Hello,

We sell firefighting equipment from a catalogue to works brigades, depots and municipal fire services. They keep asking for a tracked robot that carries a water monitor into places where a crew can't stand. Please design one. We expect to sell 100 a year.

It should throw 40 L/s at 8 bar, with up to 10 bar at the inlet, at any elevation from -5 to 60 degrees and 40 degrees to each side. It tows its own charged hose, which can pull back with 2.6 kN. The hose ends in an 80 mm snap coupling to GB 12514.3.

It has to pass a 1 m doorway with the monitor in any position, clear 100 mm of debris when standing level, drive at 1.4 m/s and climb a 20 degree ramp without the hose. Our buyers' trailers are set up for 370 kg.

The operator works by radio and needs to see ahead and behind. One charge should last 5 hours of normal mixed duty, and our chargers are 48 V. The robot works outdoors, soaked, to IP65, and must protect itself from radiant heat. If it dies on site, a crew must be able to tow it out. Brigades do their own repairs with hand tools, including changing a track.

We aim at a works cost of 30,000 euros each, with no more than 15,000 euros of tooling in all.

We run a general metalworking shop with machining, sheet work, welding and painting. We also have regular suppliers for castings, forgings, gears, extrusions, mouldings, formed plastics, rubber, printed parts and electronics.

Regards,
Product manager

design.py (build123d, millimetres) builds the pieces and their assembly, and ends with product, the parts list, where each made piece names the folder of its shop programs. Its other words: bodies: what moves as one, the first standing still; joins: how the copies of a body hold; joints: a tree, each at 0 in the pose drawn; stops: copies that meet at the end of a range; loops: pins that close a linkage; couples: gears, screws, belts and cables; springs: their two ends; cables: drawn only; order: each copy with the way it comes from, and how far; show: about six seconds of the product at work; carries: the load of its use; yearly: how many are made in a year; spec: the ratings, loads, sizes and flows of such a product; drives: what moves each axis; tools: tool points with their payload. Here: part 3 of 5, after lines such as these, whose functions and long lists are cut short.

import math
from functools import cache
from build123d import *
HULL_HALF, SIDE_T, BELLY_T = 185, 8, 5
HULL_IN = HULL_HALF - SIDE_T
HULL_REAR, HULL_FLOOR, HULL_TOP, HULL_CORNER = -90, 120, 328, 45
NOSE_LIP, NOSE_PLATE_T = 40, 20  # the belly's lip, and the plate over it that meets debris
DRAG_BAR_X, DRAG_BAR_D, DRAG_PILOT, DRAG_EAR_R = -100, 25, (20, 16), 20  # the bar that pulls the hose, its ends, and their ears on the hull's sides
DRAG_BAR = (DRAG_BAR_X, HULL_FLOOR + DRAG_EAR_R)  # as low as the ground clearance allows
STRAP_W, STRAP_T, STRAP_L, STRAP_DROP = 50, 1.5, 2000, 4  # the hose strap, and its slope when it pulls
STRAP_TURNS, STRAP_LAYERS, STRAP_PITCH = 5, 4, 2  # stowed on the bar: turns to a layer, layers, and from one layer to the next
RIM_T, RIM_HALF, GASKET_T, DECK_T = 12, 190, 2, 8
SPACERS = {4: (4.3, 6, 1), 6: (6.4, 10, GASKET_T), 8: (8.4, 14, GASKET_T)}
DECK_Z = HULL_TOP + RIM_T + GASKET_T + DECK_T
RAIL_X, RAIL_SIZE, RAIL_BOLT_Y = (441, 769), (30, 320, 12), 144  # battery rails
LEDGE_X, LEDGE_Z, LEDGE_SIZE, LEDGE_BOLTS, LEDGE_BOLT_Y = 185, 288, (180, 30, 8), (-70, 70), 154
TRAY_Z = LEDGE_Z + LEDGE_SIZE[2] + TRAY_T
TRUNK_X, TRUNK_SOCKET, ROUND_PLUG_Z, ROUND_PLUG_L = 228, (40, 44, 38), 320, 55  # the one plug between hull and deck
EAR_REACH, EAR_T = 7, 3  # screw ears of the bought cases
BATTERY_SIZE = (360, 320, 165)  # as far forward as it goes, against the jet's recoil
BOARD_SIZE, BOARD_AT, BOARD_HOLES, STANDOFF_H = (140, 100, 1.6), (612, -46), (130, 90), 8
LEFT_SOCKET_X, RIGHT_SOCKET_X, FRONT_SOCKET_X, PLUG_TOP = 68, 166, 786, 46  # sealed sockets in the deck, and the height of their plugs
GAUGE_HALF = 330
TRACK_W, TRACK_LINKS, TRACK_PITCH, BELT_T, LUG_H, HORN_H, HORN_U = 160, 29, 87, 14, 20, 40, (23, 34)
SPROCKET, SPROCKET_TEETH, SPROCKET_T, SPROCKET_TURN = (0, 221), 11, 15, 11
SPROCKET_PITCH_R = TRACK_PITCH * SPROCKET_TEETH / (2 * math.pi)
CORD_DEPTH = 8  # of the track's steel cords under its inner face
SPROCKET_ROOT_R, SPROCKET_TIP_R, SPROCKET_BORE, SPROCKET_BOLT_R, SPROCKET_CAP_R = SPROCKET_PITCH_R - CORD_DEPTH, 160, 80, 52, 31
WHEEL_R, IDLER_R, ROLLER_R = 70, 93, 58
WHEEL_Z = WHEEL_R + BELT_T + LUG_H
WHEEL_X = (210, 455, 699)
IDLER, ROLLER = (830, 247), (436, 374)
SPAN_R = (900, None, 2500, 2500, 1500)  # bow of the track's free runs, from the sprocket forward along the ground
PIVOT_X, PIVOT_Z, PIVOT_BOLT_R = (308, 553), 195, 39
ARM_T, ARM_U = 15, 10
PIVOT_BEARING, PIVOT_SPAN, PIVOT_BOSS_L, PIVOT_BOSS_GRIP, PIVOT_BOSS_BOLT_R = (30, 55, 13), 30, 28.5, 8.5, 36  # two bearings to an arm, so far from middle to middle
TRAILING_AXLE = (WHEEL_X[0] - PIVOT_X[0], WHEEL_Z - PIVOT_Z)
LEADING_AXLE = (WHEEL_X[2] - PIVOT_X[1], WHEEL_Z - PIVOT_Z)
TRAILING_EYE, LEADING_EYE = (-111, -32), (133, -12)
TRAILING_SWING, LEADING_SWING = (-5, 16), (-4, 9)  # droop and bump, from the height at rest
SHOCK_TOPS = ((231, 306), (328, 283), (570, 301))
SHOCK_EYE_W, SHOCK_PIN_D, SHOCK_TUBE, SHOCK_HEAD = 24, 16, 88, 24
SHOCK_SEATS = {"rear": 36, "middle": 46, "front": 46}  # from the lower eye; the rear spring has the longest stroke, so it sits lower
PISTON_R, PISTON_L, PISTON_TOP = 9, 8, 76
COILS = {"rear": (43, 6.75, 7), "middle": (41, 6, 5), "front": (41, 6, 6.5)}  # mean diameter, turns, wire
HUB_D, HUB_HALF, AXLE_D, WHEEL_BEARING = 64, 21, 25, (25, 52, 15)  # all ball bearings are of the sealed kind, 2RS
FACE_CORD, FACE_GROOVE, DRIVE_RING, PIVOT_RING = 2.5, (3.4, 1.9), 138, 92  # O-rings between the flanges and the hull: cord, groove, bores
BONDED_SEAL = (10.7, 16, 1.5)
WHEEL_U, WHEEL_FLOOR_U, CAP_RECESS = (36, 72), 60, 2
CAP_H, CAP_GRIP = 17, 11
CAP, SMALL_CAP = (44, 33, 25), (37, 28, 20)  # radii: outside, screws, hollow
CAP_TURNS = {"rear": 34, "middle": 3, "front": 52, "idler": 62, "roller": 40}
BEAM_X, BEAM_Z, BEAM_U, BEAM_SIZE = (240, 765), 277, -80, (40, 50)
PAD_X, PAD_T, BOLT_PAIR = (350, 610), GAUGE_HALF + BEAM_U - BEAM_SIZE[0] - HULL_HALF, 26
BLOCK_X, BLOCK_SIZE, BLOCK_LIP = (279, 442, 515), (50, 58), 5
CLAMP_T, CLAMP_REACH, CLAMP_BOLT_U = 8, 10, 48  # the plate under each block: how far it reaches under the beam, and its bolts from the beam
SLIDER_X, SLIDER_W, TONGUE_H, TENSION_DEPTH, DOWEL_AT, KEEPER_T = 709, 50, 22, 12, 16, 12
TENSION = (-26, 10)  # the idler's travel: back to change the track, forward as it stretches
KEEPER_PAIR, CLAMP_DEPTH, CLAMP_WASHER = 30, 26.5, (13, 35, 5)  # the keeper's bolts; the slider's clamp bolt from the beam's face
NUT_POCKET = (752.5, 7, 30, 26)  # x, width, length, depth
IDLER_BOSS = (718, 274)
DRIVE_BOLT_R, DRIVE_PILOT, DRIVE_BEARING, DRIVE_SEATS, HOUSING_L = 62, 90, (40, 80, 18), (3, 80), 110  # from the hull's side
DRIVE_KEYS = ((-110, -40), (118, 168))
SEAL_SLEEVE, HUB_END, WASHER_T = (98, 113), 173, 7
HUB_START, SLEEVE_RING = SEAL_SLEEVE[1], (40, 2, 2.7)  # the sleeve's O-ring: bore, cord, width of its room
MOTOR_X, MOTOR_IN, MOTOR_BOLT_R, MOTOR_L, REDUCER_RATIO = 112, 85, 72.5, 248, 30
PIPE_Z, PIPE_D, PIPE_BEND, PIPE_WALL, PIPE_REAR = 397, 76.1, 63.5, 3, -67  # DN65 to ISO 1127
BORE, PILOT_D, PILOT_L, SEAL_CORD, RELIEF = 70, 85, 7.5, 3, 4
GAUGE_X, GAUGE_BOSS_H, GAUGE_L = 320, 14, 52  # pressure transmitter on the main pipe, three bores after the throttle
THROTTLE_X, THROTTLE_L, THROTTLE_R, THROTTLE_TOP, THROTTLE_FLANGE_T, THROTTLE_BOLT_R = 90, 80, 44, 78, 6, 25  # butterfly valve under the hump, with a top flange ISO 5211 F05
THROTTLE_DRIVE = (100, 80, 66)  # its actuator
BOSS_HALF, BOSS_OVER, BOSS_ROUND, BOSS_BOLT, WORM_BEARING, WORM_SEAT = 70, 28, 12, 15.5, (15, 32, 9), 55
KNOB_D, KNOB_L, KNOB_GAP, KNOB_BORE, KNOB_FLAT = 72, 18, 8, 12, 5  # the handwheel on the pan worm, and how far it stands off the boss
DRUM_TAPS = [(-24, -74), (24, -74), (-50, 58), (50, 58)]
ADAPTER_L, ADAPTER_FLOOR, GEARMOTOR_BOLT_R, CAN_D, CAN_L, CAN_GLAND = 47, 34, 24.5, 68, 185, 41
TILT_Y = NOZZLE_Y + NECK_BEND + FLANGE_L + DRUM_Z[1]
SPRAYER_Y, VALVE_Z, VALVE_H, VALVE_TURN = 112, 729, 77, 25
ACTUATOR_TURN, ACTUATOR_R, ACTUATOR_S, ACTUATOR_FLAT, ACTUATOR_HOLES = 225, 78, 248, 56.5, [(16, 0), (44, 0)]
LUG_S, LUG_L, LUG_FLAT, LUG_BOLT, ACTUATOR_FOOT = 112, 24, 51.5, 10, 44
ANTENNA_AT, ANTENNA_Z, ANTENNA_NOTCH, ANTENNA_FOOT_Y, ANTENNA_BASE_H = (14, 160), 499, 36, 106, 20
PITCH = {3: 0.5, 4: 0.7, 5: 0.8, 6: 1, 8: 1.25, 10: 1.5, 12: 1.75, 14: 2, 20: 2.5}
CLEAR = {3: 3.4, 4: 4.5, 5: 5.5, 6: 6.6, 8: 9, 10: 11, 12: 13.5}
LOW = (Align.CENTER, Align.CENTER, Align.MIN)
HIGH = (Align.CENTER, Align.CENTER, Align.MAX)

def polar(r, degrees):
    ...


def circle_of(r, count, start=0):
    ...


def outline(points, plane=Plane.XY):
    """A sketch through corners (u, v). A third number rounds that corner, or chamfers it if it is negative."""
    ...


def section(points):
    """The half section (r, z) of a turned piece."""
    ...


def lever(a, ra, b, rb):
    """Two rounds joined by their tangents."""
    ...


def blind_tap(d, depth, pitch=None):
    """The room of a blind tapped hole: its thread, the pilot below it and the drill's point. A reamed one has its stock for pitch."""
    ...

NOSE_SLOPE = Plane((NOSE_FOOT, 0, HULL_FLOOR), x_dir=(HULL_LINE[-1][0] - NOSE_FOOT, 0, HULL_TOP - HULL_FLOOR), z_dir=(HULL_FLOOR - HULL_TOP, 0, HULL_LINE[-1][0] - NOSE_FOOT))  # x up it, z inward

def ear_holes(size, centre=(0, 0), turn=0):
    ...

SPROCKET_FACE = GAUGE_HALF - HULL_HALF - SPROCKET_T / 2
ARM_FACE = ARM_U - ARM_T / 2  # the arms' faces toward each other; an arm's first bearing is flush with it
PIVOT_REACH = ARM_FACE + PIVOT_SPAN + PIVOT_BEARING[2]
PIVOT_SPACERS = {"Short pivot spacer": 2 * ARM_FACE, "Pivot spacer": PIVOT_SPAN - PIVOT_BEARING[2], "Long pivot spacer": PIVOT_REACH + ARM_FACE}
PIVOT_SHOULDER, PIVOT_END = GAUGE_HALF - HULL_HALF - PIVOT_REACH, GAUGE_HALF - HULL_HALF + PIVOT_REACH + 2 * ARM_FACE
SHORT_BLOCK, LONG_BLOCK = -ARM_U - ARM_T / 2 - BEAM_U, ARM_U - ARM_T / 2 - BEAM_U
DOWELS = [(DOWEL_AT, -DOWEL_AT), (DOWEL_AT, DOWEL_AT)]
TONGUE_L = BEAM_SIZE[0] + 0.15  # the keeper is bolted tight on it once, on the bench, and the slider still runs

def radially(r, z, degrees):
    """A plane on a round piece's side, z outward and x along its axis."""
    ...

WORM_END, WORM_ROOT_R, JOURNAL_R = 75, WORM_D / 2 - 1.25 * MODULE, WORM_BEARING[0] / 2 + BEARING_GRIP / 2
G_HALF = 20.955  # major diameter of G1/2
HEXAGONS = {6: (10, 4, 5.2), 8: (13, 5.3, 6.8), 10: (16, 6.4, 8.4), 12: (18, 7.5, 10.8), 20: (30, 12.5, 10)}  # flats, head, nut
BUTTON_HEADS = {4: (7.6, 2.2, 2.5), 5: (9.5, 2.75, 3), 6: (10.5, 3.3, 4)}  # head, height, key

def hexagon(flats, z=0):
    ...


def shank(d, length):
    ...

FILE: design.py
def make_magnet():
    with BuildPart() as magnet:
        Cylinder(3, 6, align=LOW)
    return magnet.part


def make_button_screw(d, length):
    head, height, key = BUTTON_HEADS[d]
    with BuildPart() as screw:
        revolve(section([*shank(d, length), (head / 2, 0), (head / 2, 0.3 * height), (0.36 * head, 0.75 * height), (0.22 * head, height), (0, height)]), Axis.Z)
        extrude(hexagon(key, height), -0.6 * height, mode=Mode.SUBTRACT)
    return screw.part


def make_hex_bolt(d, length):
    flats, head, _ = HEXAGONS[d]
    with BuildPart() as bolt:
        extrude(hexagon(flats), head)
        revolve(section([*shank(d, length), (0, 0)]), Axis.Z)
    return bolt.part


def make_countersunk_screw(d, length):
    with BuildPart() as screw:
        revolve(section([*shank(d, length)[:2], (d / 2, -0.62 * d), (1.12 * d, 0), (0, 0)]), Axis.Z)
        extrude(hexagon(0.6 * d), -0.4 * d, mode=Mode.SUBTRACT)
    return screw.part


def make_grease_nipple():
    with BuildPart() as nipple:
        revolve(section([*shank(6, 6), (0, 0)]), Axis.Z)
        extrude(hexagon(7), 3)
        with Locations((0, 0, 3)):
            Cone(0.8, 2.5, 1.7, align=HIGH, mode=Mode.SUBTRACT)
    return nipple.part

def make_screw_plug():
    with BuildPart() as plug:
        revolve(section([*shank(8, 6), (8.5, 0), (8.5, 2), (0, 2)]), Axis.Z)
        extrude(hexagon(14, 2), 5)
    return plug.part


KNOB_SCREW_Z = 8


def make_handwheel():
    """A solid disc wheel; z from its outer face."""
    with BuildPart() as wheel:
        revolve(section([(KNOB_BORE / 2, 0, -0.5), (KNOB_D / 2, 0, 4), (KNOB_D / 2, KNOB_L - 3, 2), (15, KNOB_L - 3), (15, KNOB_L), (KNOB_BORE / 2, KNOB_L, -0.5)]), Axis.Z)
        with Locations(radially(KNOB_D / 2, KNOB_SCREW_Z, 90)):
            Hole(3, KNOB_D / 2)
    return wheel.part


def make_shock_bolt():
    with BuildPart() as bolt:
        revolve(section([(0, -43), (6, -43, -1), (6, -25), (SHOCK_PIN_D / 2 - 0.02, -25), (SHOCK_PIN_D / 2 - 0.02, 0), (12, 0), (12, 11, -1), (0, 11)]), Axis.Z)
        extrude(hexagon(8, 11), -6, mode=Mode.SUBTRACT)
    return bolt.part


def hex_nut(d, flats, height):
    with BuildPart() as nut:
        extrude(hexagon(flats), height)
        Hole(d / 2)
    return nut.part


def make_nut(d):
    return hex_nut(d, HEXAGONS[d][0], HEXAGONS[d][2])


def make_panel_nut(d):
    return hex_nut(d, d + 6, 5)


def make_pin(d, length, start=0):
    with BuildPart() as pin:
        revolve(section([(0, start), (d / 2, start, -0.6), (d / 2, start + length, -0.6), (0, start + length)]), Axis.Z)
    return pin.part


def make_ring(bore, outside, width):
    with BuildPart() as ring:
        Cylinder(outside / 2, width, align=LOW)
        Hole(bore / 2)
    return ring.part


def make_hose_strap():
    """As stowed: one eye is choked on the drag bar, and the rest is wound to and fro along it and held by its keeper."""
    width, outward = STRAP_TURNS * STRAP_W, (Align.MIN, Align.CENTER)
    radii = [DRAG_BAR_D / 2 + k * STRAP_PITCH for k in range(STRAP_LAYERS)]
    with BuildPart() as strap:
        with BuildSketch(Plane.XZ):
            with Locations(*[(r, 0) for r in radii]):
                Rectangle(STRAP_T, width, align=outward)
            with Locations(*[(r, (-1) ** k * (width - STRAP_T) / 2) for k, r in enumerate(radii[:-1])]):
                Rectangle(STRAP_PITCH + STRAP_T, STRAP_T, align=outward)
        revolve(axis=Axis.Z)
    return strap.part


def make_shaft_nut():
    with BuildPart() as nut:
        add(make_ring(40, 58, 9))
        with PolarLocations(29, 4):
            Box(5, 6, 20, mode=Mode.SUBTRACT)
    return nut.part


def make_inner_ring(bore, outside, width):
    return make_ring(bore, bore + 0.32 * (outside - bore), width)


def make_outer_ring(bore, outside, width):
    inside = (bore + 0.32 * (outside - bore)) / 2 + 0.3
    with BuildPart() as ring:
        revolve(section([(inside, 0), (outside / 2, 0, -0.3), (outside / 2, width, -0.3), (inside, width)]), Axis.Z)
    return ring.part


def make_shaft_seal():
    with BuildPart() as seal:
        revolve(section([(25, 1), (25, 10), (40, 10), (40, 0, -0.5), (37, 0), (37, 7), (29, 7), (29, 1)]), Axis.Z)
    return seal.part


def make_o_ring(bore, cord=SEAL_CORD):
    with BuildPart() as ring:
        Torus((bore + cord) / 2, cord / 2)
    return ring.part


def make_key(width, height, length):
    with BuildPart() as key:
        with BuildSketch():
            SlotOverall(length, width)
        extrude(amount=height)
    return key.part


def make_standoff():
    with BuildPart() as standoff:
        extrude(hexagon(5.5), STANDOFF_H)
        Cylinder(1.5, 6, align=HIGH)
        with Locations((0, 0, STANDOFF_H)):
            Hole(1.5, 6.5)
    return standoff.part


GLAND_THREADS = {16: 5, 25: 8}


def make_gland(thread, cable):
    flats = thread + 3
    with BuildPart() as gland:
        Cylinder(thread / 2, GLAND_THREADS[thread], align=HIGH)
        extrude(hexagon(flats), 4)
        Cylinder(thread / 2, 7, align=LOW)
        extrude(hexagon(flats + 1, 7), 11)
        revolve(section([(0, 18), (flats / 2, 18), (flats / 2, 21, -2), (0, 21)]), Axis.Z)
        Hole(cable / 2 + 0.2)
    return gland.part


def make_deck_socket():
    """Its pins are potted, and its flange lies on a seal of its own."""
    with BuildPart() as socket:
        Cylinder(8, DECK_T, align=HIGH)
        extrude(hexagon(19), 4)
        Cylinder(6, 14, align=LOW)
    return socket.part


def round_plug(d, length, nose):
    """Moulded on its lead; z from the face that its coupling nut draws up to."""
    with BuildPart() as plug:
        revolve(section([(0, 10.5), (nose / 2, 10.5), (nose / 2, 0), (d / 2, 0, -0.5), (d / 2, 14, -0.5), (0.44 * d, 14), (0.44 * d, 0.7 * length), (0.3 * d, length), (0, length)]), Axis.Z)
    return plug.part


def make_deck_plug():
    return round_plug(15, PLUG_TOP - 4, 12)


def make_round_plug():
    return round_plug(36, ROUND_PLUG_L, 28)


def make_trunk_socket():
    """Its mouth faces x."""
    with BuildPart() as socket:
        add(make_cased_unit(*TRUNK_SOCKET), rotation=(0, 0, 90))
        with Locations(Plane((TRUNK_SOCKET[1] / 2, 0, ROUND_PLUG_Z - TRAY_Z), z_dir=(1, 0, 0))):
            Cylinder(14, 10, align=LOW)
    return socket.part


def make_pressure_transmitter():
    with BuildPart() as transmitter:
        revolve(section([(0, -12), (7, -12, -0.8), (7, 0), (11, 0), (11, GAUGE_L - 8, -1), (5, GAUGE_L - 8), (5, GAUGE_L), (0, GAUGE_L)]), Axis.Z)
        extrude(hexagon(22), 9)
    return transmitter.part


def make_vent():
    with BuildPart() as vent:
        Cylinder(8, 8, align=HIGH)
        extrude(hexagon(19), 4)
        Cylinder(9, 8, align=LOW)
    return vent.part


def make_grommet(hole, bore, wall):
    with BuildPart() as grommet:
        revolve(section([(bore / 2, -wall - 3), (hole / 2 + 4, -wall - 3), (hole / 2 + 4, -wall), (hole / 2, -wall), (hole / 2, 0), (hole / 2 + 8, 0), (hole / 2 + 8, 3, -1), (bore / 2, 3)]), Axis.Z)
    return grommet.part


def make_conduit_clip():
    with BuildPart() as clip:
        with BuildSketch(Plane.XZ):
            with Locations((15, 8)):
                Circle(8)
            with Locations((4, 1)):
                Rectangle(22, 2)
            with Locations((15, 8)):
                Circle(5.6, mode=Mode.SUBTRACT)
        extrude(amount=7, both=True)
        Hole(CLEAR[6] / 2)
    return clip.part


def make_elbow(d, bend):
    """The water comes along z and leaves along x."""
    with BuildPart() as elbow:
        with BuildSketch():
            Circle(d / 2)
            Circle(d / 2 - PIPE_WALL, mode=Mode.SUBTRACT)
        revolve(axis=Axis((bend, 0, 0), (0, 1, 0)), revolution_arc=90)
    return elbow.part


# ================================================================ bought: track and shocks
TRACK_ROUNDS = [(SPROCKET, SPROCKET_ROOT_R), ((WHEEL_X[0], WHEEL_Z), WHEEL_R), ((WHEEL_X[2], WHEEL_Z), WHEEL_R), (IDLER, IDLER_R), (ROLLER, ROLLER_R)]


def track_line(out):
    """The closed line that lies so far outside the track's inner face."""
    spans = []
    for (a, ra), (b, rb), bow in zip(TRACK_ROUNDS, TRACK_ROUNDS[1:] + TRACK_ROUNDS[:1], SPAN_R):
        a, b = Vector(*a), Vector(*b)
        way, gap = (b - a).normalized(), (b - a).length
        left = Vector(-way.Y, way.X)
        if bow is None:
            spans.append((a - left * (ra + out), None, b - left * (rb + out)))
            continue
        along = ((bow - ra) ** 2 - (bow - rb) ** 2 + gap ** 2) / (2 * gap)
        centre = a + way * along + left * math.sqrt((bow - ra) ** 2 - along ** 2)
        spans.append([centre + (p - centre).normalized() * (bow + out) for p in (a, (a + b) / 2, b)])
    edges = []
    for (start, crown, end), following, (centre, r) in zip(spans, spans[1:] + spans[:1], TRACK_ROUNDS[1:] + TRACK_ROUNDS[:1]):
        chord = following[0] - end
        edges.append(Edge.make_line(start, end) if crown is None else Edge.make_three_point_arc(start, crown, end))
        edges.append(Edge.make_three_point_arc(end, Vector(*centre) + Vector(chord.Y, -chord.X).normalized() * (r + out), following[0]))
    return Wire(edges)


def frustum(base, top):
    """A block between two rectangles (x0, x1, y0, y1, z)."""
    with BuildPart() as block:
        loft([outline([(x0, y0), (x1, y0), (x1, y1), (x0, y1)], Plane.XY.offset(z)) for x0, x1, y0, y1, z in (base, top)], ruled=True)
    return block.part


def make_track():
    """In XY as seen from the right; z is u. Each link has a steel core with two horns, two lugs, and a window for a tooth behind it."""
    line, half = track_line(CORD_DEPTH), TRACK_W / 2
    first = Vector(*SPROCKET) + Vector(*polar(SPROCKET_PITCH_R, SPROCKET_TURN + 5.5 * 360 / SPROCKET_TEETH))
    start = min(range(2000), key=lambda k: (line.position_at(k / 2000) - first).length) / 2000

    def link(k):
        share = (start + k / TRACK_LINKS) % 1
        way = line.tangent_at(share)
        outward = Vector(way.Y, -way.X)
        return Plane(line.position_at(share) - outward * CORD_DEPTH, x_dir=way, z_dir=outward)

    top = BELT_T + LUG_H
    bar, leg = frustum((-33, 33, 14, half - 1, 7), (-11, 11, 18, half - 5, top)), frustum((0, 44, 13, 40, 3), (0, 30, 17, 32, top - 3))
    horn = frustum((-17, 17, HORN_U[0], HORN_U[1], 4), (-6, 6, HORN_U[0] + 2, HORN_U[1] - 2, -HORN_H))
    lug = bar + leg
    with BuildPart() as track:
        extrude(Face(track_line(BELT_T), [track_line(0)]), half, both=True)
        with Locations(*[link(k) for k in range(TRACK_LINKS)]):
            add([lug, lug.mirror(Plane.XZ), horn, horn.mirror(Plane.XZ)])
        with Locations(*[link(k + 0.5) for k in range(TRACK_LINKS)]):
            Box(56, 22, 50, mode=Mode.SUBTRACT)
    return track.part


def shock_eye():
    with BuildPart() as eye:
        Cylinder(13, SHOCK_EYE_W, rotation=(90, 0, 0))
    return eye.part


def make_damper(station):
    """From its lower eye along z."""
    seat = SHOCK_SEATS[station]
    with BuildPart() as damper:
        add(shock_eye())
        revolve(section([(0, 6), (8, 6), (8, 13), (11.5, 15), (11.5, seat - 7), (24, seat - 6, -1), (24, seat), (13, seat), (13, SHOCK_TUBE, -1), (5.03, SHOCK_TUBE), (5.03, PISTON_TOP),
                         (PISTON_R + 0.03, PISTON_TOP), (PISTON_R + 0.03, 20), (0, 20)]), Axis.Z)
        Cylinder(SHOCK_PIN_D / 2 + 0.02, 30, rotation=(90, 0, 0), mode=Mode.SUBTRACT)
    return damper.part


def swung(pivot, offset, degrees):
    return (Vector(*pivot) + Vector(*offset).rotate(Axis.Z, degrees)).to_tuple()[:2]


# name: pivot, axle and eye on the arm, swing at droop and at bump as seen from the right, top eye, side of the centre plane that the arm is on.
# The springs' seats are set to 1110, 210 and 830 N, rear to front, which carry the robot at this height, a quarter into the shocks' stroke.
# The middle spring is soft, so the weight stands on the end wheels and the front ones stay down while the hose is dragged.
STATIONS = {"rear": ((PIVOT_X[0], PIVOT_Z), TRAILING_AXLE, TRAILING_EYE, [-end for end in TRAILING_SWING], SHOCK_TOPS[0], 1),
            "middle": ((PIVOT_X[1], PIVOT_Z), TRAILING_AXLE, TRAILING_EYE, [-end for end in TRAILING_SWING], SHOCK_TOPS[1], 1),
            "front": ((PIVOT_X[1], PIVOT_Z), LEADING_AXLE, LEADING_EYE, LEADING_SWING, SHOCK_TOPS[2], -1)}


def shock_lengths(station):
    """From eye to eye: at droop, at rest and at bump."""
    pivot, _, eye, (droop, bump), top, _ = STATIONS[station]
    return [math.dist(swung(pivot, eye, degrees), top) for degrees in (droop, 0, bump)]


def make_damper_rod(station):
    """From its top eye along -z, with the spring's seat, the bump stop, and the piston, whose buffer ends the droop."""
    longest, _, shortest = shock_lengths(station)
    stop, piston = shortest - SHOCK_TUBE, longest - PISTON_TOP
    with BuildPart() as rod:
        add(shock_eye())
        revolve(section([(0, -6), (8, -6), (8, 6 - SHOCK_HEAD), (24, 5 - SHOCK_HEAD, -1), (24, -SHOCK_HEAD), (12, -SHOCK_HEAD), (12, -stop, -1), (5, -stop), (5, -piston), (PISTON_R, -piston),
                         (PISTON_R, -piston - PISTON_L), (0, -piston - PISTON_L)]), Axis.Z)
        Cylinder(SHOCK_PIN_D / 2 + 0.02, 30, rotation=(90, 0, 0), mode=Mode.SUBTRACT)
    return rod.part


def make_coil(station):
    length = shock_lengths(station)[1] - SHOCK_SEATS[station] - SHOCK_HEAD
    d, turns, wire = COILS[station]
    path = Edge.make_helix((length - wire) / turns, length - wire, d / 2, center=(0, 0, wire / 2))
    with BuildPart() as coil:
        with BuildSketch(Plane(path @ 0, z_dir=path % 0)):
            Circle(wire / 2)
        sweep(path=path, is_frenet=True)
    return coil.part


# ================================================================ bought: drives
REDUCER_AXIS_Z = -MOTOR_IN  # reducers: z outward from the hull's inner face, x toward the motor


def make_reducer_case():
    with BuildPart() as case:
        with Locations((0, 0, REDUCER_AXIS_Z)):
            Box(130, 130, 126)
        fillet(case.edges().filter_by(Axis.Z), 22)
        Cylinder(74, 24, align=HIGH)
        with Locations(Plane((MOTOR_X, 0, REDUCER_AXIS_Z), x_dir=(0, 1, 0), z_dir=(1, 0, 0))):
            Cylinder(58, MOTOR_X - 55, align=HIGH)
            Box(130, 130, 18, align=HIGH)
            Cylinder(55.02, 6, align=HIGH, mode=Mode.SUBTRACT)
            Cylinder(22.03, MOTOR_X - 30, align=HIGH, mode=Mode.SUBTRACT)
            with Locations((0, 0, -35)):
                Cylinder(27.2, 10.1, mode=Mode.SUBTRACT)
            with PolarLocations(MOTOR_BOLT_R, 4, 45):
                Hole(4, 18)
        with Locations((0, 0, REDUCER_AXIS_Z)):
            Cylinder(56, 90, mode=Mode.SUBTRACT)
        Hole(27.53)
        Hole(DRIVE_PILOT / 2 + 0.02, 7)
        with PolarLocations(DRIVE_BOLT_R, 6):
            Hole(5, 22)
    return case.part


def make_reducer_output():
    with BuildPart() as output:
        revolve(section([(17.5, -140), (27.5, -140), (27.5, REDUCER_AXIS_Z - 44.9), (54, REDUCER_AXIS_Z - 44.9), (54, REDUCER_AXIS_Z - 17), (27.5, REDUCER_AXIS_Z - 17), (27.5, REDUCER_AXIS_Z + 36),
                         (36, REDUCER_AXIS_Z + 36), (36, REDUCER_AXIS_Z + 44.9), (27.5, REDUCER_AXIS_Z + 44.9), (27.5, -9), (17.5, -9, -0.5)]), Axis.Z)
        Box(20.8, 10, 150, align=(Align.MIN, Align.CENTER, Align.MAX), mode=Mode.SUBTRACT)
    return output.part


def make_reducer_input():
    """z along the motor from its flange."""
    with BuildPart() as pinion:
        revolve(section([(0, 38 - MOTOR_X), (16, 38 - MOTOR_X), (16, 56 - MOTOR_X), (22, 56 - MOTOR_X), (22, -40), (27, -40), (27, -30), (22, -30), (22, -8), (11, -8, -0.5), (11, -50), (0, -50)]), Axis.Z)
        with Locations((0, 0, -50)):
            Box(13.8, 6, 50, align=(Align.MIN, Align.CENTER, Align.MIN), mode=Mode.SUBTRACT)
    return pinion.part


MOTOR_PLUGS, MOTOR_MOUTH = (206, 236), 192  # power and encoder; the power socket is angled toward the driver


def make_motor_stator():
    """130 frame, with brake and encoder at its tail; y is up."""
    with BuildPart() as stator:
        Box(130, 130, 14, align=LOW)
        with BuildSketch() as frame:
            Rectangle(130, 130)
            chamfer(frame.vertices(), 39)
        extrude(amount=MOTOR_L - 60)
        Cylinder(58, MOTOR_L, align=LOW)
        Cylinder(55, 5, align=HIGH)
        with Locations((0, 62, MOTOR_PLUGS[1])):
            Cylinder(10, 24, rotation=(90, 0, 0))
        with Locations((0, 50, MOTOR_PLUGS[0])):
            Box(32, ROUND_PLUG_Z - SPROCKET[1] - 34, 2 * (MOTOR_PLUGS[0] - MOTOR_MOUTH), align=(Align.CENTER, Align.MIN, Align.CENTER))
        with Locations((0, ROUND_PLUG_Z - SPROCKET[1], MOTOR_MOUTH)):
            Cylinder(14, 10, align=HIGH)
        with PolarLocations(MOTOR_BOLT_R, 4, 45):
            Cylinder(CLEAR[8] / 2, 28, mode=Mode.SUBTRACT)
        revolve(section([(0, -5), (12.53, -5), (12.53, 19.9), (35.5, 19.9), (35.5, 130.1), (10.03, 130.1), (10.03, 201), (0, 201)]), Axis.Z, mode=Mode.SUBTRACT)
    return stator.part


def make_motor_rotor():
    with BuildPart() as rotor:
        revolve(section([(0, -49), (11, -49, -1), (11, -8), (12.5, -8), (12.5, 20), (35, 20), (35, 130), (10, 130), (10, 200), (0, 200)]), Axis.Z)
        with Locations((0, 0, -45)):
            Box(13.5, 6, 32, align=(Align.MIN, Align.CENTER, Align.MIN))
    return rotor.part


GEARMOTOR_L, GEARMOTOR_R = 150, 18


def make_gearmotor():
    """z from its flange toward its tail."""
    with BuildPart() as case:
        revolve(section([(5.03, -3), (13.47, -3), (13.47, 0), (27.8, 0), (27.8, 3), (21, 3), (21, 44), (GEARMOTOR_R, 44), (GEARMOTOR_R, GEARMOTOR_L, -2), (6, GEARMOTOR_L), (6, GEARMOTOR_L + 10), (0, GEARMOTOR_L + 10),
                         (0, 26.1), (12, 26.1), (12, 19.9), (5.03, 19.9)]), Axis.Z)
        with PolarLocations(GEARMOTOR_BOLT_R, 4):
            Cylinder(CLEAR[3] / 2, 8, mode=Mode.SUBTRACT)
    return case.part


def make_gearmotor_shaft():
    """Its tang drives the slot in the worm."""
    end = WORM_END - BOSS_HALF - ADAPTER_FLOOR
    with BuildPart() as shaft:
        revolve(section([(0, end), (5, end), (5, 20), (11.5, 20), (11.5, 26), (0, 26)]), Axis.Z)
        with Locations((0, 0, end)):
            Box(8.6, 4.85, 7, align=HIGH)
    return shaft.part


ACTUATOR_AXIS, ACTUATOR_TAIL = ACTUATOR_R - ACTUATOR_FLAT, -44  # actuator: x forward, z off the sleeve


def make_actuator_case():
    with BuildPart() as case:
        with Locations((30, 0, 0)):
            Box(ACTUATOR_FOOT, 24, 10, align=LOW)
        extrude(outline([(-14, 7, 4), (14, 7, 4), (14, 32, 8), (-14, 32, 8)], Plane.YZ.offset(ACTUATOR_TAIL)), 10 - ACTUATOR_TAIL)
        extrude(outline([(-14, 7, 4), (34, 7, 4), (34, 22, 5), (14, 36, 8), (-14, 36, 8)], Plane.YZ.offset(10)), 72)
        with Locations(Plane((ACTUATOR_TAIL, 0, ACTUATOR_AXIS), z_dir=(1, 0, 0))):
            Cylinder(5.03, 50, align=LOW, mode=Mode.SUBTRACT)
        with Locations((0, 0, 36)), Locations(*ACTUATOR_HOLES):
            CounterBoreHole(CLEAR[5] / 2, 5, 32)
    return case.part


def make_actuator_rod():
    eye = LUG_S + LUG_L / 2 - ACTUATOR_S
    with BuildPart() as rod:
        with Locations(Plane((eye, 0, ACTUATOR_AXIS), z_dir=(1, 0, 0))):
            Cylinder(5, ACTUATOR_TAIL - eye + 26, align=LOW)
            Cylinder(3, LUG_L + 8, align=HIGH)
    return rod.part


# ================================================================ bought: electrics
def make_cased_unit(length, width, height, screw=4):
    """A potted unit with a screw ear at each end, and ribs on its top."""
    with BuildPart() as unit:
        with BuildSketch():
            RectangleRounded(length + 4 * EAR_REACH - 2, min(width, 24), 3)
        extrude(amount=EAR_T)
        with BuildSketch():
            RectangleRounded(length, width, 3)
        extrude(amount=height)
        with Locations((0, 0, height)), GridLocations(0, 9, 1, int(width // 9) - 1):
            Box(length - 16, 4, 2, align=HIGH, mode=Mode.SUBTRACT)
        with Locations(*ear_holes((length,))):
            Hole(CLEAR[screw] / 2)
    return unit.part


def make_battery():
    """Its screws stand in recesses at the case's corners."""
    length, width, height = BATTERY_SIZE
    with BuildPart() as battery:
        Box(length, width, height, align=LOW)
        fillet(battery.edges().filter_by(Axis.Z), 8)
        with Locations((30 - length / 2, 0, height)), GridLocations(0, 60, 1, 2):
            Box(24, 24, 16, align=LOW)
        with Locations((0, 0, 4)), GridLocations(length, width, 2, 2):
            Box(64, 64, height, align=LOW, mode=Mode.SUBTRACT)
        with GridLocations(RAIL_X[1] - RAIL_X[0], 2 * RAIL_BOLT_Y, 2, 2):
            Hole(CLEAR[8] / 2)
    return battery.part


def panel_device(face, barrel, depth):
    """A round device for a panel hole: its face as corners (r, z) from the rim in to the axis, and a threaded barrel behind the panel."""
    with BuildPart() as device:
        revolve(section([(0, -depth), (barrel / 2, -depth, -1), (barrel / 2, 0), *face]), Axis.Z)
    return device.part


def make_lamp():
    return panel_device([(39, 0), (39, 5, -2), (28, 5), (28, 1), (26, 1), (9, -22), (5, -22), (4, -17), (0, -16)], 60, 44)


def make_lens(r, low, high):
    with BuildPart() as lens:
        revolve(section([(0, low), (r, low), (r, high - 1), (0.6 * r, high), (0, high)]), Axis.Z)
    return lens.part


def make_camera():
    return panel_device([(25, 0), (25, 9, -2), (19, 9), (19, 4), (0, 4)], 36, 40)


def make_gas_sensor():
    return panel_device([(13.5, 0), (13.5, 3), (9, 3), (9, 14, 3), (0, 14)], 22, 26)


def make_stop_button():
    return panel_device([(15, 0), (15, 12), (20, 12), (20, 24, 7), (0, 24)], 22, 40)


def make_key_switch():
    return panel_device([(15, 0), (15, 9, -2), (8, 9), (8, 12), (0, 12)], 22, 40)


def make_charge_socket():
    return panel_device([(15, 0), (15, 18, -2), (0, 18)], 22, 24)


def make_beacon_base():
    return panel_device([(41, 0), (41, 8), (40, 9), (40, 18), (10, 18), (10, 55, 4), (0, 55)], 22, 14)


def make_beacon_dome():
    with BuildPart() as dome:
        revolve(section([(41, 18), (41, 30), (39.5, 30), (38, 97, 35), (0, 97), (0, 94), (35, 94, 32), (36.5, 18)]), Axis.Z)
    return dome.part


def make_antenna_base():
    with BuildPart() as base:
        add(panel_device([(13, 0), (13, ANTENNA_BASE_H, -2), (0, ANTENNA_BASE_H)], 16, 14))
        with Locations((0, 0, ANTENNA_BASE_H)):
            Hole(8, 15)
    return base.part


def make_antenna(height, coils):
    """A whip on a tube, which screws into its base by hand; coils: the heights at which its phasing coils start."""
    whip = [p for z in coils for p in ((2, z - 12), (4.5, z - 8), (4.5, z), (6.5, z), (6.5, z + 46), (4.5, z + 46), (4.5, z + 54), (2, z + 58))]
    with BuildPart() as antenna:
        revolve(section([(0, ANTENNA_BASE_H - 14), (8, ANTENNA_BASE_H - 14, -1), (8, ANTENNA_BASE_H), (11, ANTENNA_BASE_H), (11, 105), (9.5, 105), (9.5, 123, -2), (6, 123), (6, 212, -2), (2, 212), *whip,
                         (1.5, height - 8), (3, height - 6), (3, height, -1.5), (0, height)]), Axis.Z)
    return antenna.part


def make_throttle_body():
    """The water runs along x; z is the stem, toward the top flange."""
    flange = THROTTLE_TOP - THROTTLE_FLANGE_T
    with BuildPart() as body:
        Cylinder(PIPE_D / 2, THROTTLE_L, rotation=(0, 90, 0))
        Cylinder(THROTTLE_R, THROTTLE_L - 36, rotation=(0, 90, 0))
        revolve(section([(0, -THROTTLE_R - 8), (14, -THROTTLE_R - 8, -1), (14, flange), (32.5, flange), (32.5, THROTTLE_TOP), (0, THROTTLE_TOP)]), Axis.Z)
        Cylinder(BORE / 2, THROTTLE_L, rotation=(0, 90, 0), mode=Mode.SUBTRACT)
        with Locations((0, 0, THROTTLE_TOP)):
            Hole(7.03, THROTTLE_TOP + THROTTLE_R)
            with PolarLocations(THROTTLE_BOLT_R, 4, 45):
                Hole(CLEAR[6] / 2, THROTTLE_FLANGE_T)
    return body.part


def make_throttle_disc():
    with BuildPart() as disc:
        Sphere(BORE / 2 - 0.05)
        Box(BORE, 6, BORE, mode=Mode.INTERSECT)
        with Locations((0, 0, 0.1 - THROTTLE_R)):
            Cylinder(7, THROTTLE_R + THROTTLE_TOP - 0.1, align=LOW)
        with Locations((0, 0, THROTTLE_TOP)):
            Box(9, 9, 12, align=LOW)
    return disc.part


THROTTLE_OUTPUT = [(0, 0), (10, 0), (10, 20), (16, 20), (16, 26), (0, 26)]


def make_throttle_actuator():
    """z from the face that lies on the valve's flange."""
    with BuildPart() as case:
        with BuildSketch():
            RectangleRounded(*THROTTLE_DRIVE[:2], 10)
        extrude(amount=THROTTLE_DRIVE[2])
        revolve(section([(r and r + 0.05, z + (0.1 if z > 20 else -0.1 if z else 0)) for r, z in THROTTLE_OUTPUT]), Axis.Z, mode=Mode.SUBTRACT)
        with Locations(Plane((0, 0, 0), x_dir=(1, 0, 0), z_dir=(0, 0, -1))), PolarLocations(THROTTLE_BOLT_R, 4, 45):
            add(blind_tap(6, 12), mode=Mode.SUBTRACT)
    return case.part


def make_throttle_output():
    with BuildPart() as output:
        revolve(section(THROTTLE_OUTPUT), Axis.Z)
        Box(9.06, 9.06, 13, align=LOW, mode=Mode.SUBTRACT)
    return output.part


def make_valve():
    """Two-way solenoid valve, G1/2, with a pilot diaphragm; the water runs along z."""
    with BuildPart() as valve:
        extrude(hexagon(30), VALVE_H)
        with Locations(Plane((0, -8, VALVE_H / 2 + 4), z_dir=(0, -1, 0))):
            Cylinder(27, 14, align=LOW)
            with GridLocations(52, 44, 2, 2):
                Cylinder(7, 14, align=LOW)
            Box(52, 44, 14, align=LOW)
            Cylinder(8, 56, align=LOW)
            with Locations((0, 0, 56)):
                add(hex_nut(1, 18, 7))
        Hole(6.5)
        with Locations((0, 0, 0), (0, 0, VALVE_H - 15)):
            Cylinder(G_HALF / 2, 15, align=LOW, mode=Mode.SUBTRACT)
    return valve.part


def make_valve_coil():
    with BuildPart() as coil:
        with BuildSketch():
            with Locations((-4, 0)):
                RectangleRounded(56, 42, 4)
            with Locations((-48, 0)):
                RectangleRounded(36, 28, 3)
        extrude(amount=42)
        with Locations((-66, 0, 21)):
            Cylinder(11, 28, rotation=(0, 90, 0))
        Hole(8)
    return coil.part


LIMIT_REACH = TILT_Y - DRUM_TAPS[3][1]  # from its screw to the tilt swivel's face


def make_limit_switches():
    """Its head lies by the rim of the tilt swivel's cover, where a north and a south pole mark the ends of the range."""
    with BuildPart() as block:
        with BuildSketch():
            add(lever((0, 0), 8, (28, LIMIT_REACH - 58), 10))
        extrude(amount=4)
        with Locations((30, LIMIT_REACH - 54, 0)):
            Box(30, 36, 53, align=LOW)
        with Locations((50, LIMIT_REACH - 54, 47)):
            Box(16, 36, 12)
        with Locations(Plane((56, LIMIT_REACH - 72, 50), z_dir=(0, 1, 0))):
            Cylinder(6, 71, align=LOW)
        Hole(CLEAR[6] / 2)
    return block.part


# ================================================================ layout: where each copy stands, what it moves with, and how it goes in
UP, DOWN, AHEAD, BACK = Vector(0, 0, 1), Vector(0, 0, -1), Vector(1, 0, 0), Vector(-1, 0, 0)
SIDES = {"right": -1, "left": 1}
# Every screw and nut goes in with medium thread lock, which also seals the holes that are tapped through into a dry room; those in plastic covers
# and the tension screws and the sliders' clamp bolts have a dry locking patch. Nozzle, valve and sprayer are set to their turn on thread sealant, and worm caps and motor
# adapters lie on face sealant. No sealant is drawn
# The battery is charged in place, the key switch isolates it, and its fuses lie behind the rear hatch; those of the control board reset themselves.
# The deck is wired on the bench, and comes off with one plug. Without power, 24 V on the brake socket frees the tracks for towing by the rear eyes.
PLACES, WHERE, BODIES = {}, {}, {"hull": []}
JOINS, JOINTS, LOOPS, COUPLES, SPRINGS, STOPS, DRIVES, ORDER = [], [], [], [], [], [], [], []


def frame(origin, z=UP, x=None):
    z = Vector(z)
    return Plane(origin, x_dir=x or ((0, 1, 0) if abs(z.X) > 0.9 else (1, 0, 0)), z_dir=z).location


def axis(location):
    return Plane(location).z_dir


def flipped(location):
    return location * Rot(180, 0, 0)


def spots(location, points, z=0):
    return [location * Pos(x, y, z) for x, y in points]


def place(piece, location, body="hull"):
    PLACES.setdefault(piece, []).append(location)
    name = f"{piece}-{len(PLACES[piece])}"
    WHERE[name] = location
    BODIES.setdefault(body, []).append(name)
    return name


def step(steps, names, way, **words):
    """way: a direction, or the moves that take the copies from their place to the outside."""
    how = {"path": way} if isinstance(way, list) else {"from": way, "travel": words.pop("travel", 400)} if way is not None else {}
    steps.append({"put": names, **how, **words})


def fit(steps, piece, locations, body="hull", way=..., **words):
    """Places copies and puts them in, along their own z unless a way is given. Returns the name, or the names of a list."""
    names = [place(piece, location, body) for location in (locations if isinstance(locations, list) else [locations])]
    step(steps, names, axis(WHERE[names[0]]) if way is ... else way, **words)
    return names if isinstance(locations, list) else names[0]


def fit_group(steps, name, bench, way, **words):
    steps.append({"group": name, "steps": bench})
    step(steps, ["@" + name], way, **words)


def join(how, copy, *others):
    JOINS.extend([copy, other, how] for other in others)


def fit_bearing(steps, name, location, inner_body, outer_body, way):
    rings = [place(f"{name} inner ring", location, inner_body), place(f"{name} outer ring", location, outer_body)]
    step(steps, rings, way)
    return rings


def fit_o_ring(steps, piece, location, body):
    """Stretched over a pilot, or only pressed into a face's groove"""
    return fit(steps, piece, location, body, None, in_place="opened")


def fit_gasket(steps, piece, seat, screw, points, body="hull"):
    """A foam gasket on its seat, with a spacer round each screw that sets its squeeze."""
    fit(steps, piece, seat * Pos(0, 0, SPACERS[screw][2] / 2), body)
    fit(steps, f"Gasket spacer M{screw}", spots(seat, points), body)


def fit_device(steps, pieces, location, nut, wall, body="hull", nut_way=...):
    names = [place(piece, location, body) for piece in pieces]
    step(steps, names, axis(location), travel=200)
    fit(steps, f"Panel nut M{nut}", flipped(location * Pos(0, 0, -wall)), body, nut_way, **({} if isinstance(nut_way, list) else {"travel": 60}))
    return names[0]


def hinge(name, on, moves, location, **words):
    JOINTS.append({"name": name, "type": "hinge", "on": on, "moves": moves, "at": location.position, "axis": words.pop("axis", axis(location)), **words})


def beside_track(side, point, u=0, turn=0):
    """z outward, at u from a track's centre plane; turn as seen from the right."""
    x, z = polar(1, turn)
    return frame((point[0], side * (GAUGE_HALF + u), point[1]), (0, side, 0), (x, 0, z))


def plate_at(side, point, u, thickness=ARM_T, turn=0):
    """For a plate that is drawn as seen from the right, with its middle at u."""
    x, z = polar(1, turn)
    return frame((point[0], side * (GAUGE_HALF + u) + thickness / 2, point[1]), (0, -1, 0), (x, 0, z))


def on_deck(x, y, z=0):
    return Pos(x, y, DECK_Z + z)


HITCH = frame((DRAG_BAR[0], 0, DRAG_BAR[1]), (0, 1, 0))


def lay_hull():
    belly = fit(ORDER, "Belly", Pos(0, 0, 0))
    fit_wall = lambda side: fit(ORDER, "Hull side", plate_at(side, (0, 0), HULL_HALF - SIDE_T / 2 - GAUGE_HALF, SIDE_T), way=Vector(0, side, 0))
    walls = [fit_wall(SIDES["right"])]
    bar = fit(ORDER, "Drag bar", HITCH)
    walls.append(fit_wall(SIDES["left"]))
    join("weld", bar, *walls)
    join("weld", belly, *walls, *fit(ORDER, "Battery rail", [Pos(x, 0, HULL_FLOOR + BELLY_T) for x in RAIL_X]))
    for wall, side in zip(walls, SIDES.values()):
        join("weld", wall, fit(ORDER, "Ledge", Pos(LEDGE_X, side * HULL_IN, LEDGE_Z) * Rot(0, 0, 90 - 90 * side)))
    nose = fit(ORDER, "Nose plate", NOSE_SLOPE.location * Pos(NOSE_LIP, 0), way=-NOSE_SLOPE.z_dir)
    join("weld", nose, belly, *walls)
    join("weld", fit(ORDER, "Hull rim", Pos(0, 0, HULL_TOP)), belly, nose, *walls)


def lay_wheel(bench, label, side, centre, piece, cap_piece, cap, carrier, carrier_body, flange, turn, later):
    """A twin wheel on its live axle; its hub is pressed into the carrier from the flange's side. later takes the steps of the outer half."""
    body, middle = f"{label} wheel", beside_track(side, centre, 0, turn)
    ends = [middle, flipped(middle)][::flange]
    hub = fit(bench, "Wheel hub", ends[0], carrier_body)
    join("press", hub, carrier)
    fit(bench, "Axle", middle, body)
    halves = []
    for end in ends:
        join("glue", hub, fit_bearing(bench, "Wheel bearing", end * Pos(0, 0, HUB_HALF - WHEEL_BEARING[2]), body, carrier_body, axis(end))[1])
    for end, steps in ((flipped(middle), bench), (middle, later)):
        halves.append(fit(steps, piece, end, body))
        fit(steps, "Axle nut, thread lock", end * Pos(0, 0, WHEEL_FLOOR_U), body)
        fit(steps, cap_piece, end * Pos(0, 0, WHEEL_FLOOR_U), body)
        fit(steps, "Cap screw", spots(end, circle_of(cap[1], 4), WHEEL_FLOOR_U + CAP_GRIP), body)
    hinge(body, carrier_body, body, middle, axis=(0, 1, 0))
    return body, halves[0]


def lay_arm_cap(location, body):
    fit(ORDER, "Hub cap", location, body)
    fit(ORDER, "Cap screw", spots(location, circle_of(CAP[1], 4), CAP_GRIP), body)

def lay_pivot_bearings(bench, arm, body, side, pivot, lane):
    """An arm's two bearings: one in its own bore, one in the boss on its back."""
    face = beside_track(side, pivot, lane * ARM_FACE) * Rot(90 - 90 * lane, 0, 0)
    back, away = face * Pos(0, 0, ARM_T), axis(face)
    boss = fit(bench, "Pivot boss", back, body)
    fit(bench, "Cap screw", spots(back, circle_of(PIVOT_BOSS_BOLT_R, 4), PIVOT_BOSS_GRIP), body)
    join("press", arm, fit_bearing(bench, "Pivot bearing", face, "hull", body, -away)[1])
    fit(bench, "Pivot spacer", face * Pos(0, 0, PIVOT_BEARING[2]))
    join("press", boss, fit_bearing(bench, "Pivot bearing", face * Pos(0, 0, PIVOT_SPAN), "hull", body, away)[1])


def lay_station(steps, name, side, station, later):
    """A swing arm with its wheel and shock. Returns the wheel and the place of the top bolt."""
    pivot, axle, eye, swing, top, lane = STATIONS[station]
    label, bench, out = f"{name} {station}", [], Vector(0, side, 0)
    arm_body, damper_body, rod_body = f"{label} arm", f"{label} damper", f"{label} rod"
    arm = fit(bench, "Trailing arm" if lane > 0 else "Leading arm", plate_at(side, pivot, lane * ARM_U), arm_body)
    lay_pivot_bearings(bench, arm, arm_body, side, pivot, lane)
    low, (longest, length, shortest), shock_u = swung(pivot, eye, 0), shock_lengths(station), lane * (ARM_FACE - SHOCK_EYE_W / 2 - 0.5)
    way = Vector(top[0] - low[0], 0, top[1] - low[1]).normalized()
    shock = frame(beside_track(side, low, shock_u).position, way, Vector(0, 1, 0).cross(way))
    damper, rod = place(f"{station.title()} damper", shock, damper_body), place(f"{station.title()} damper rod", shock * Pos(0, 0, length), rod_body)
    coil = place(f"{station.title()} spring", shock * Pos(0, 0, SHOCK_SEATS[station]), damper_body)
    step(bench, [damper, rod, coil], out * -lane)
    bolt = lambda point: beside_track(side, point, lane * (ARM_FACE - SHOCK_EYE_W - 1)) * Rot(90 + 90 * lane, 0, 0)
    fit(bench, "Shock bolt, thread lock", bolt(low), arm_body)
    ends = [-lane * end for end in swing]
    hinge(arm_body, "hull", arm_body, beside_track(side, pivot), axis=(0, lane, 0), range=ends)
    wheel = lay_wheel(bench, label, side, swung(pivot, axle, 0), "Road wheel", "Hub cap", CAP, arm, arm_body, lane, CAP_TURNS[station], later)
    fit_group(steps, f"{label} station", bench, out * -lane)
    hinge(damper_body, arm_body, damper_body, shock, axis=(0, 1, 0))
    JOINTS.append({"name": rod_body, "type": "slide", "on": damper_body, "moves": rod_body, "at": shock.position, "axis": way, "range": [shortest - length, longest - length]})
    LOOPS.append({"between": [rod_body, "hull"], "at": WHERE[rod].position, "axis": (0, 1, 0)})
    SPRINGS.append({"copy": coil, "from": [damper_body, WHERE[coil].position], "to": [rod_body, (shock * Pos(0, 0, length - SHOCK_HEAD)).position]})
    STOPS.extend({"joint": arm_body, "at": end, "between": [damper, rod]} for end in ends)
    return wheel, bolt(top)


def lay_drive(name, side):
    out, body, rotor_body = Vector(0, side, 0), f"{name} sprocket", f"{name} rotor"
    wall = beside_track(side, SPROCKET, HULL_HALF - GAUGE_HALF)
    turning = beside_track(side, SPROCKET, HULL_HALF - GAUGE_HALF, SPROCKET_TURN + 30)
    motor = frame((MOTOR_X, side * (HULL_IN - MOTOR_IN), SPROCKET[1]), AHEAD, (0, 1, 0))
    bench = []
    case, output, pinion = place("Reducer case", wall * Pos(0, 0, -SIDE_T)), place("Reducer output", turning * Pos(0, 0, -SIDE_T), body), place("Reducer input", motor, rotor_body)
    step(bench, [case, output, pinion], UP)
    stator, rotor = place("Motor stator", motor), place("Motor rotor", motor, rotor_body)
    step(bench, [stator, rotor], AHEAD)
    fit(bench, "Motor screw", spots(motor, circle_of(MOTOR_BOLT_R, 4, 45), 14))
    fit_group(ORDER, f"{name} drive unit", bench, [out * -31, AHEAD * 28, UP * 400])

    bench, keyed = [], Plane(turning)
    housing, shaft = fit(bench, "Drive housing", wall), fit(bench, "Drive shaft", turning, body)
    for z, way in zip(DRIVE_SEATS, (-out, out)):
        inner_ring, outer_ring = fit_bearing(bench, "Drive bearing", wall * Pos(0, 0, z), body, "hull", way)  # pressed home by both rings at once
        join("press", shaft, inner_ring)
        join("press", housing, outer_ring)
    fit(bench, "Shaft nut", flipped(wall * Pos(0, 0, DRIVE_SEATS[0])), body)
    fit_o_ring(bench, f"O-ring {SLEEVE_RING[0]}", turning * Pos(0, 0, SEAL_SLEEVE[0] + SLEEVE_RING[2] / 2), body)
    fit(bench, "Seal sleeve", turning, body)
    join("press", housing, fit(bench, "Shaft seal", wall * Pos(0, 0, HOUSING_L - 10)))
    for piece, r, span in zip(("Reducer key", "Sprocket key"), (17.5, 20), DRIVE_KEYS):
        join("press", shaft, fit(bench, piece, frame(keyed.from_local_coords((r - 5, 0, sum(span) / 2)), keyed.x_dir, out), body))
    fit_o_ring(bench, f"O-ring {DRIVE_RING}", wall * Pos(0, 0, FACE_GROOVE[1] / 2), "hull")
    fit_group(ORDER, f"{name} drive shaft", bench, out)
    fit(ORDER, "Bonded seal", spots(wall, circle_of(DRIVE_BOLT_R, 6), 14))
    fit(ORDER, "Housing screw", spots(wall, circle_of(DRIVE_BOLT_R, 6), 14 + BONDED_SEAL[2]))

    bench = []
    disc = fit(bench, "Sprocket", plate_at(side, SPROCKET, 0, SPROCKET_T, SPROCKET_TURN), body)
    for face in (beside_track(side, SPROCKET), flipped(beside_track(side, SPROCKET))):
        join("weld", disc, fit(bench, "Sprocket ring", face * Pos(0, 0, SPROCKET_T / 2), body))
    fit(bench, "Sprocket hub", turning, body, -out)
    fit(bench, "Sprocket bolt", [flipped(p) for p in spots(turning, circle_of(SPROCKET_BOLT_R, 6, 30), SPROCKET_FACE - 14)], body)
    fit_group(ORDER, f"{name} sprocket wheel", bench, out)
    end = turning * Pos(0, 0, HUB_END)
    fit(ORDER, "End washer", end, body)
    fit(ORDER, "End screw, thread lock", end * Pos(0, 0, WASHER_T), body)
    fit(ORDER, "Sprocket cap", end, body)
    fit(ORDER, "Sprocket cap screw", spots(end, circle_of(SPROCKET_CAP_R, 4, 45), 12), body)

    hinge(f"{name} track", "hull", body, wall, axis=(0, 1, 0))
    hinge(rotor_body, "hull", rotor_body, motor)
    COUPLES.append({"follows": rotor_body, "drive": f"{name} track", "ratio": REDUCER_RATIO * side, "between": [pinion, output], "unit": True})
    DRIVES.append({"joint": f"{name} track", "by": [stator, rotor], "rated": 216, "peak": 400, "speed": 600, "brake": True})
    return disc


def lay_running_gear(name, side):
    out, pair = Vector(0, side, 0), [(-BOLT_PAIR / 2, 0), (BOLT_PAIR / 2, 0)]
    inside = lambda location, points, washer=0: [flipped(p) for p in spots(location, points, -SIDE_T - washer)]
    from_inside = [out * -70, UP * 400]
    pivots = [beside_track(side, (x, PIVOT_Z), HULL_HALF - GAUGE_HALF) for x in PIVOT_X]
    for pivot, station in zip(pivots, ("rear", "front")):
        bench = []
        fit(bench, "Pivot shaft", pivot)
        fit_o_ring(bench, f"O-ring {PIVOT_RING}", pivot * Pos(0, 0, FACE_GROOVE[1] / 2), "hull")
        fit_group(ORDER, f"{name} {station} pivot", bench, out)
        fit(ORDER, "Pivot bolt, thread lock", inside(pivot, circle_of(PIVOT_BOLT_R, 4, 45)), way=from_inside)
    pads = [beside_track(side, (x, BEAM_Z), HULL_HALF - GAUGE_HALF) for x in PAD_X]
    fit(ORDER, "Beam pad", pads)

    bench, slide, screw_body = [], f"{name} tensioner", f"{name} tension screw"
    on_beam = lambda x: beside_track(side, (x, BEAM_Z), BEAM_U)
    beam, slider = fit(bench, "Carrier beam", on_beam(0)), fit(bench, "Slider", on_beam(SLIDER_X), slide)
    back = flipped(on_beam(SLIDER_X) * Pos(0, 0, -TONGUE_L))
    fit(bench, "Keeper", back, slide)
    fit(bench, "Keeper bolt", spots(back, circle_of(KEEPER_PAIR / 2, 2), KEEPER_T), slide)
    head = frame((on_beam(BEAM_X[1]) * Pos(0, 0, -TENSION_DEPTH)).position, AHEAD)
    fit(bench, "Tension nut, thread lock", head * Pos(0, 0, NUT_POCKET[0] + NUT_POCKET[1] / 2 - 6.1 - BEAM_X[1]), screw_body, out)
    screw = fit(bench, "Tension screw", head, screw_body)
    dowels = fit(bench, "Dowel", spots(on_beam(SLIDER_X), DOWELS, SHORT_BLOCK - 17), slide)
    join("press", slider, *dowels)
    for x, piece in zip(BLOCK_X, ("Long carrier block", "Carrier block", "Carrier block")):
        fit(bench, piece, on_beam(x) * Rot(0, 0, 90 + 90 * side))
        under = frame(on_beam(x).position + DOWN * BEAM_SIZE[1] / 2, DOWN, (-side, 0, 0))
        fit(bench, "Clamp plate", under)
        fit(bench, "Clamp bolt", spots(under * Pos(0, CLAMP_BOLT_U), pair, CLAMP_T))
    fit_group(ORDER, f"{name} carrier", bench, out)
    for pad in pads:
        fit(ORDER, "Bonded seal", inside(pad, pair), way=from_inside)
        fit(ORDER, "Beam bolt", inside(pad, pair, BONDED_SEAL[2]), way=from_inside)
    JOINTS.append({"name": slide, "type": "slide", "on": "hull", "moves": slide, "at": on_beam(SLIDER_X).position, "axis": AHEAD, "range": list(TENSION)})
    hinge(screw_body, "hull", screw_body, head, range=[-360 * end / PITCH[12] for end in TENSION[::-1]])
    COUPLES.append({"follows": slide, "drive": screw_body, "ratio": -PITCH[12] / 360, "between": [slider, screw]})
    STOPS.extend({"joint": slide, "at": end, "between": [slider, beam]} for end in TENSION)  # a new track is taut before the front stop

    fit(ORDER, "Front shock plate", plate_at(side, (BLOCK_X[2], BEAM_Z), -ARM_U), way=out)
    fit(ORDER, "Block screw", spots(on_beam(BLOCK_X[2]), pair, SHORT_BLOCK + ARM_T))
    outer_halves = []
    front, top = lay_station(ORDER, name, side, "front", outer_halves)
    fit(ORDER, "Shock bolt, thread lock", top)
    fit(ORDER, "Short pivot spacer", pivots[1] * Pos(0, 0, PIVOT_SHOULDER + PIVOT_REACH - ARM_FACE))
    fit(ORDER, "Long pivot spacer", pivots[0] * Pos(0, 0, PIVOT_SHOULDER))
    bench, wheels = [], [front]
    fit(bench, "Rear shock plate", plate_at(side, (BLOCK_X[0], BEAM_Z), ARM_U), way=out)
    for station in ("middle", "rear"):
        wheel, top = lay_station(bench, name, side, station, outer_halves)
        fit(bench, "Shock bolt, thread lock", top)
        wheels.append(wheel)
    fit_group(ORDER, f"{name} trailing arms", bench, out)
    fit(ORDER, "Long block screw", spots(on_beam(BLOCK_X[0]), pair, LONG_BLOCK + ARM_T))
    for pivot, station in zip(pivots, ("rear", "middle")):
        end = pivot * Pos(0, 0, PIVOT_END)
        fit(ORDER, "Short pivot spacer", end * Pos(0, 0, -PIVOT_SPACERS["Short pivot spacer"]))
        fit(ORDER, "End washer", end)
        fit(ORDER, "End screw, thread lock", end * Pos(0, 0, WASHER_T))
        lay_arm_cap(beside_track(side, STATIONS[station][0], ARM_FACE + ARM_T + PIVOT_BOSS_L, 45), f"{name} {station} arm")

    bench = []
    plate = fit(bench, "Roller plate", plate_at(side, (BLOCK_X[1], BEAM_Z), -ARM_U))
    roller = lay_wheel(bench, f"{name} return", side, ROLLER, "Return roller", "Roller cap", SMALL_CAP, plate, "hull", -1, CAP_TURNS["roller"], outer_halves)
    fit_group(ORDER, f"{name} roller unit", bench, out)
    fit(ORDER, "Block screw", spots(on_beam(BLOCK_X[1]), pair, SHORT_BLOCK + ARM_T))
    bench = []
    arm = fit(bench, "Idler arm", plate_at(side, (SLIDER_X, BEAM_Z), -ARM_U), slide)
    idler = lay_wheel(bench, f"{name} idler", side, IDLER, "Idler wheel", "Hub cap", CAP, arm, slide, -1, CAP_TURNS["idler"], outer_halves)
    fit_group(ORDER, f"{name} idler unit", bench, out)
    fit(ORDER, "Idler bolt", on_beam(SLIDER_X) * Pos(0, 0, SHORT_BLOCK + ARM_T), slide)
    lay_arm_cap(beside_track(side, IDLER_BOSS, ARM_T / 2 - ARM_U, 45), slide)

    sprocket = lay_drive(name, side)
    # The endless track is hung on the sprocket and slid on with it, while the idler is drawn back and every outer wheel half is off
    track = fit(ORDER, "Track", plate_at(side, (0, 0), 0, 0), way=None, in_place="wound")
    ORDER.extend(outer_halves)
    roof = Pos((on_beam(SLIDER_X) * Pos(0, 0, -CLAMP_DEPTH)).position + UP * BEAM_SIZE[1] / 2)
    fit(ORDER, "Slider clamp washer", roof, slide)
    fit(ORDER, "Slider clamp bolt", roof * Pos(0, 0, CLAMP_WASHER[2]), slide)
    COUPLES.extend({"follows": body, "drive": f"{name} track", "between": [wheel, sprocket], "belt": track} for body, wheel in (*wheels, roller, idler))
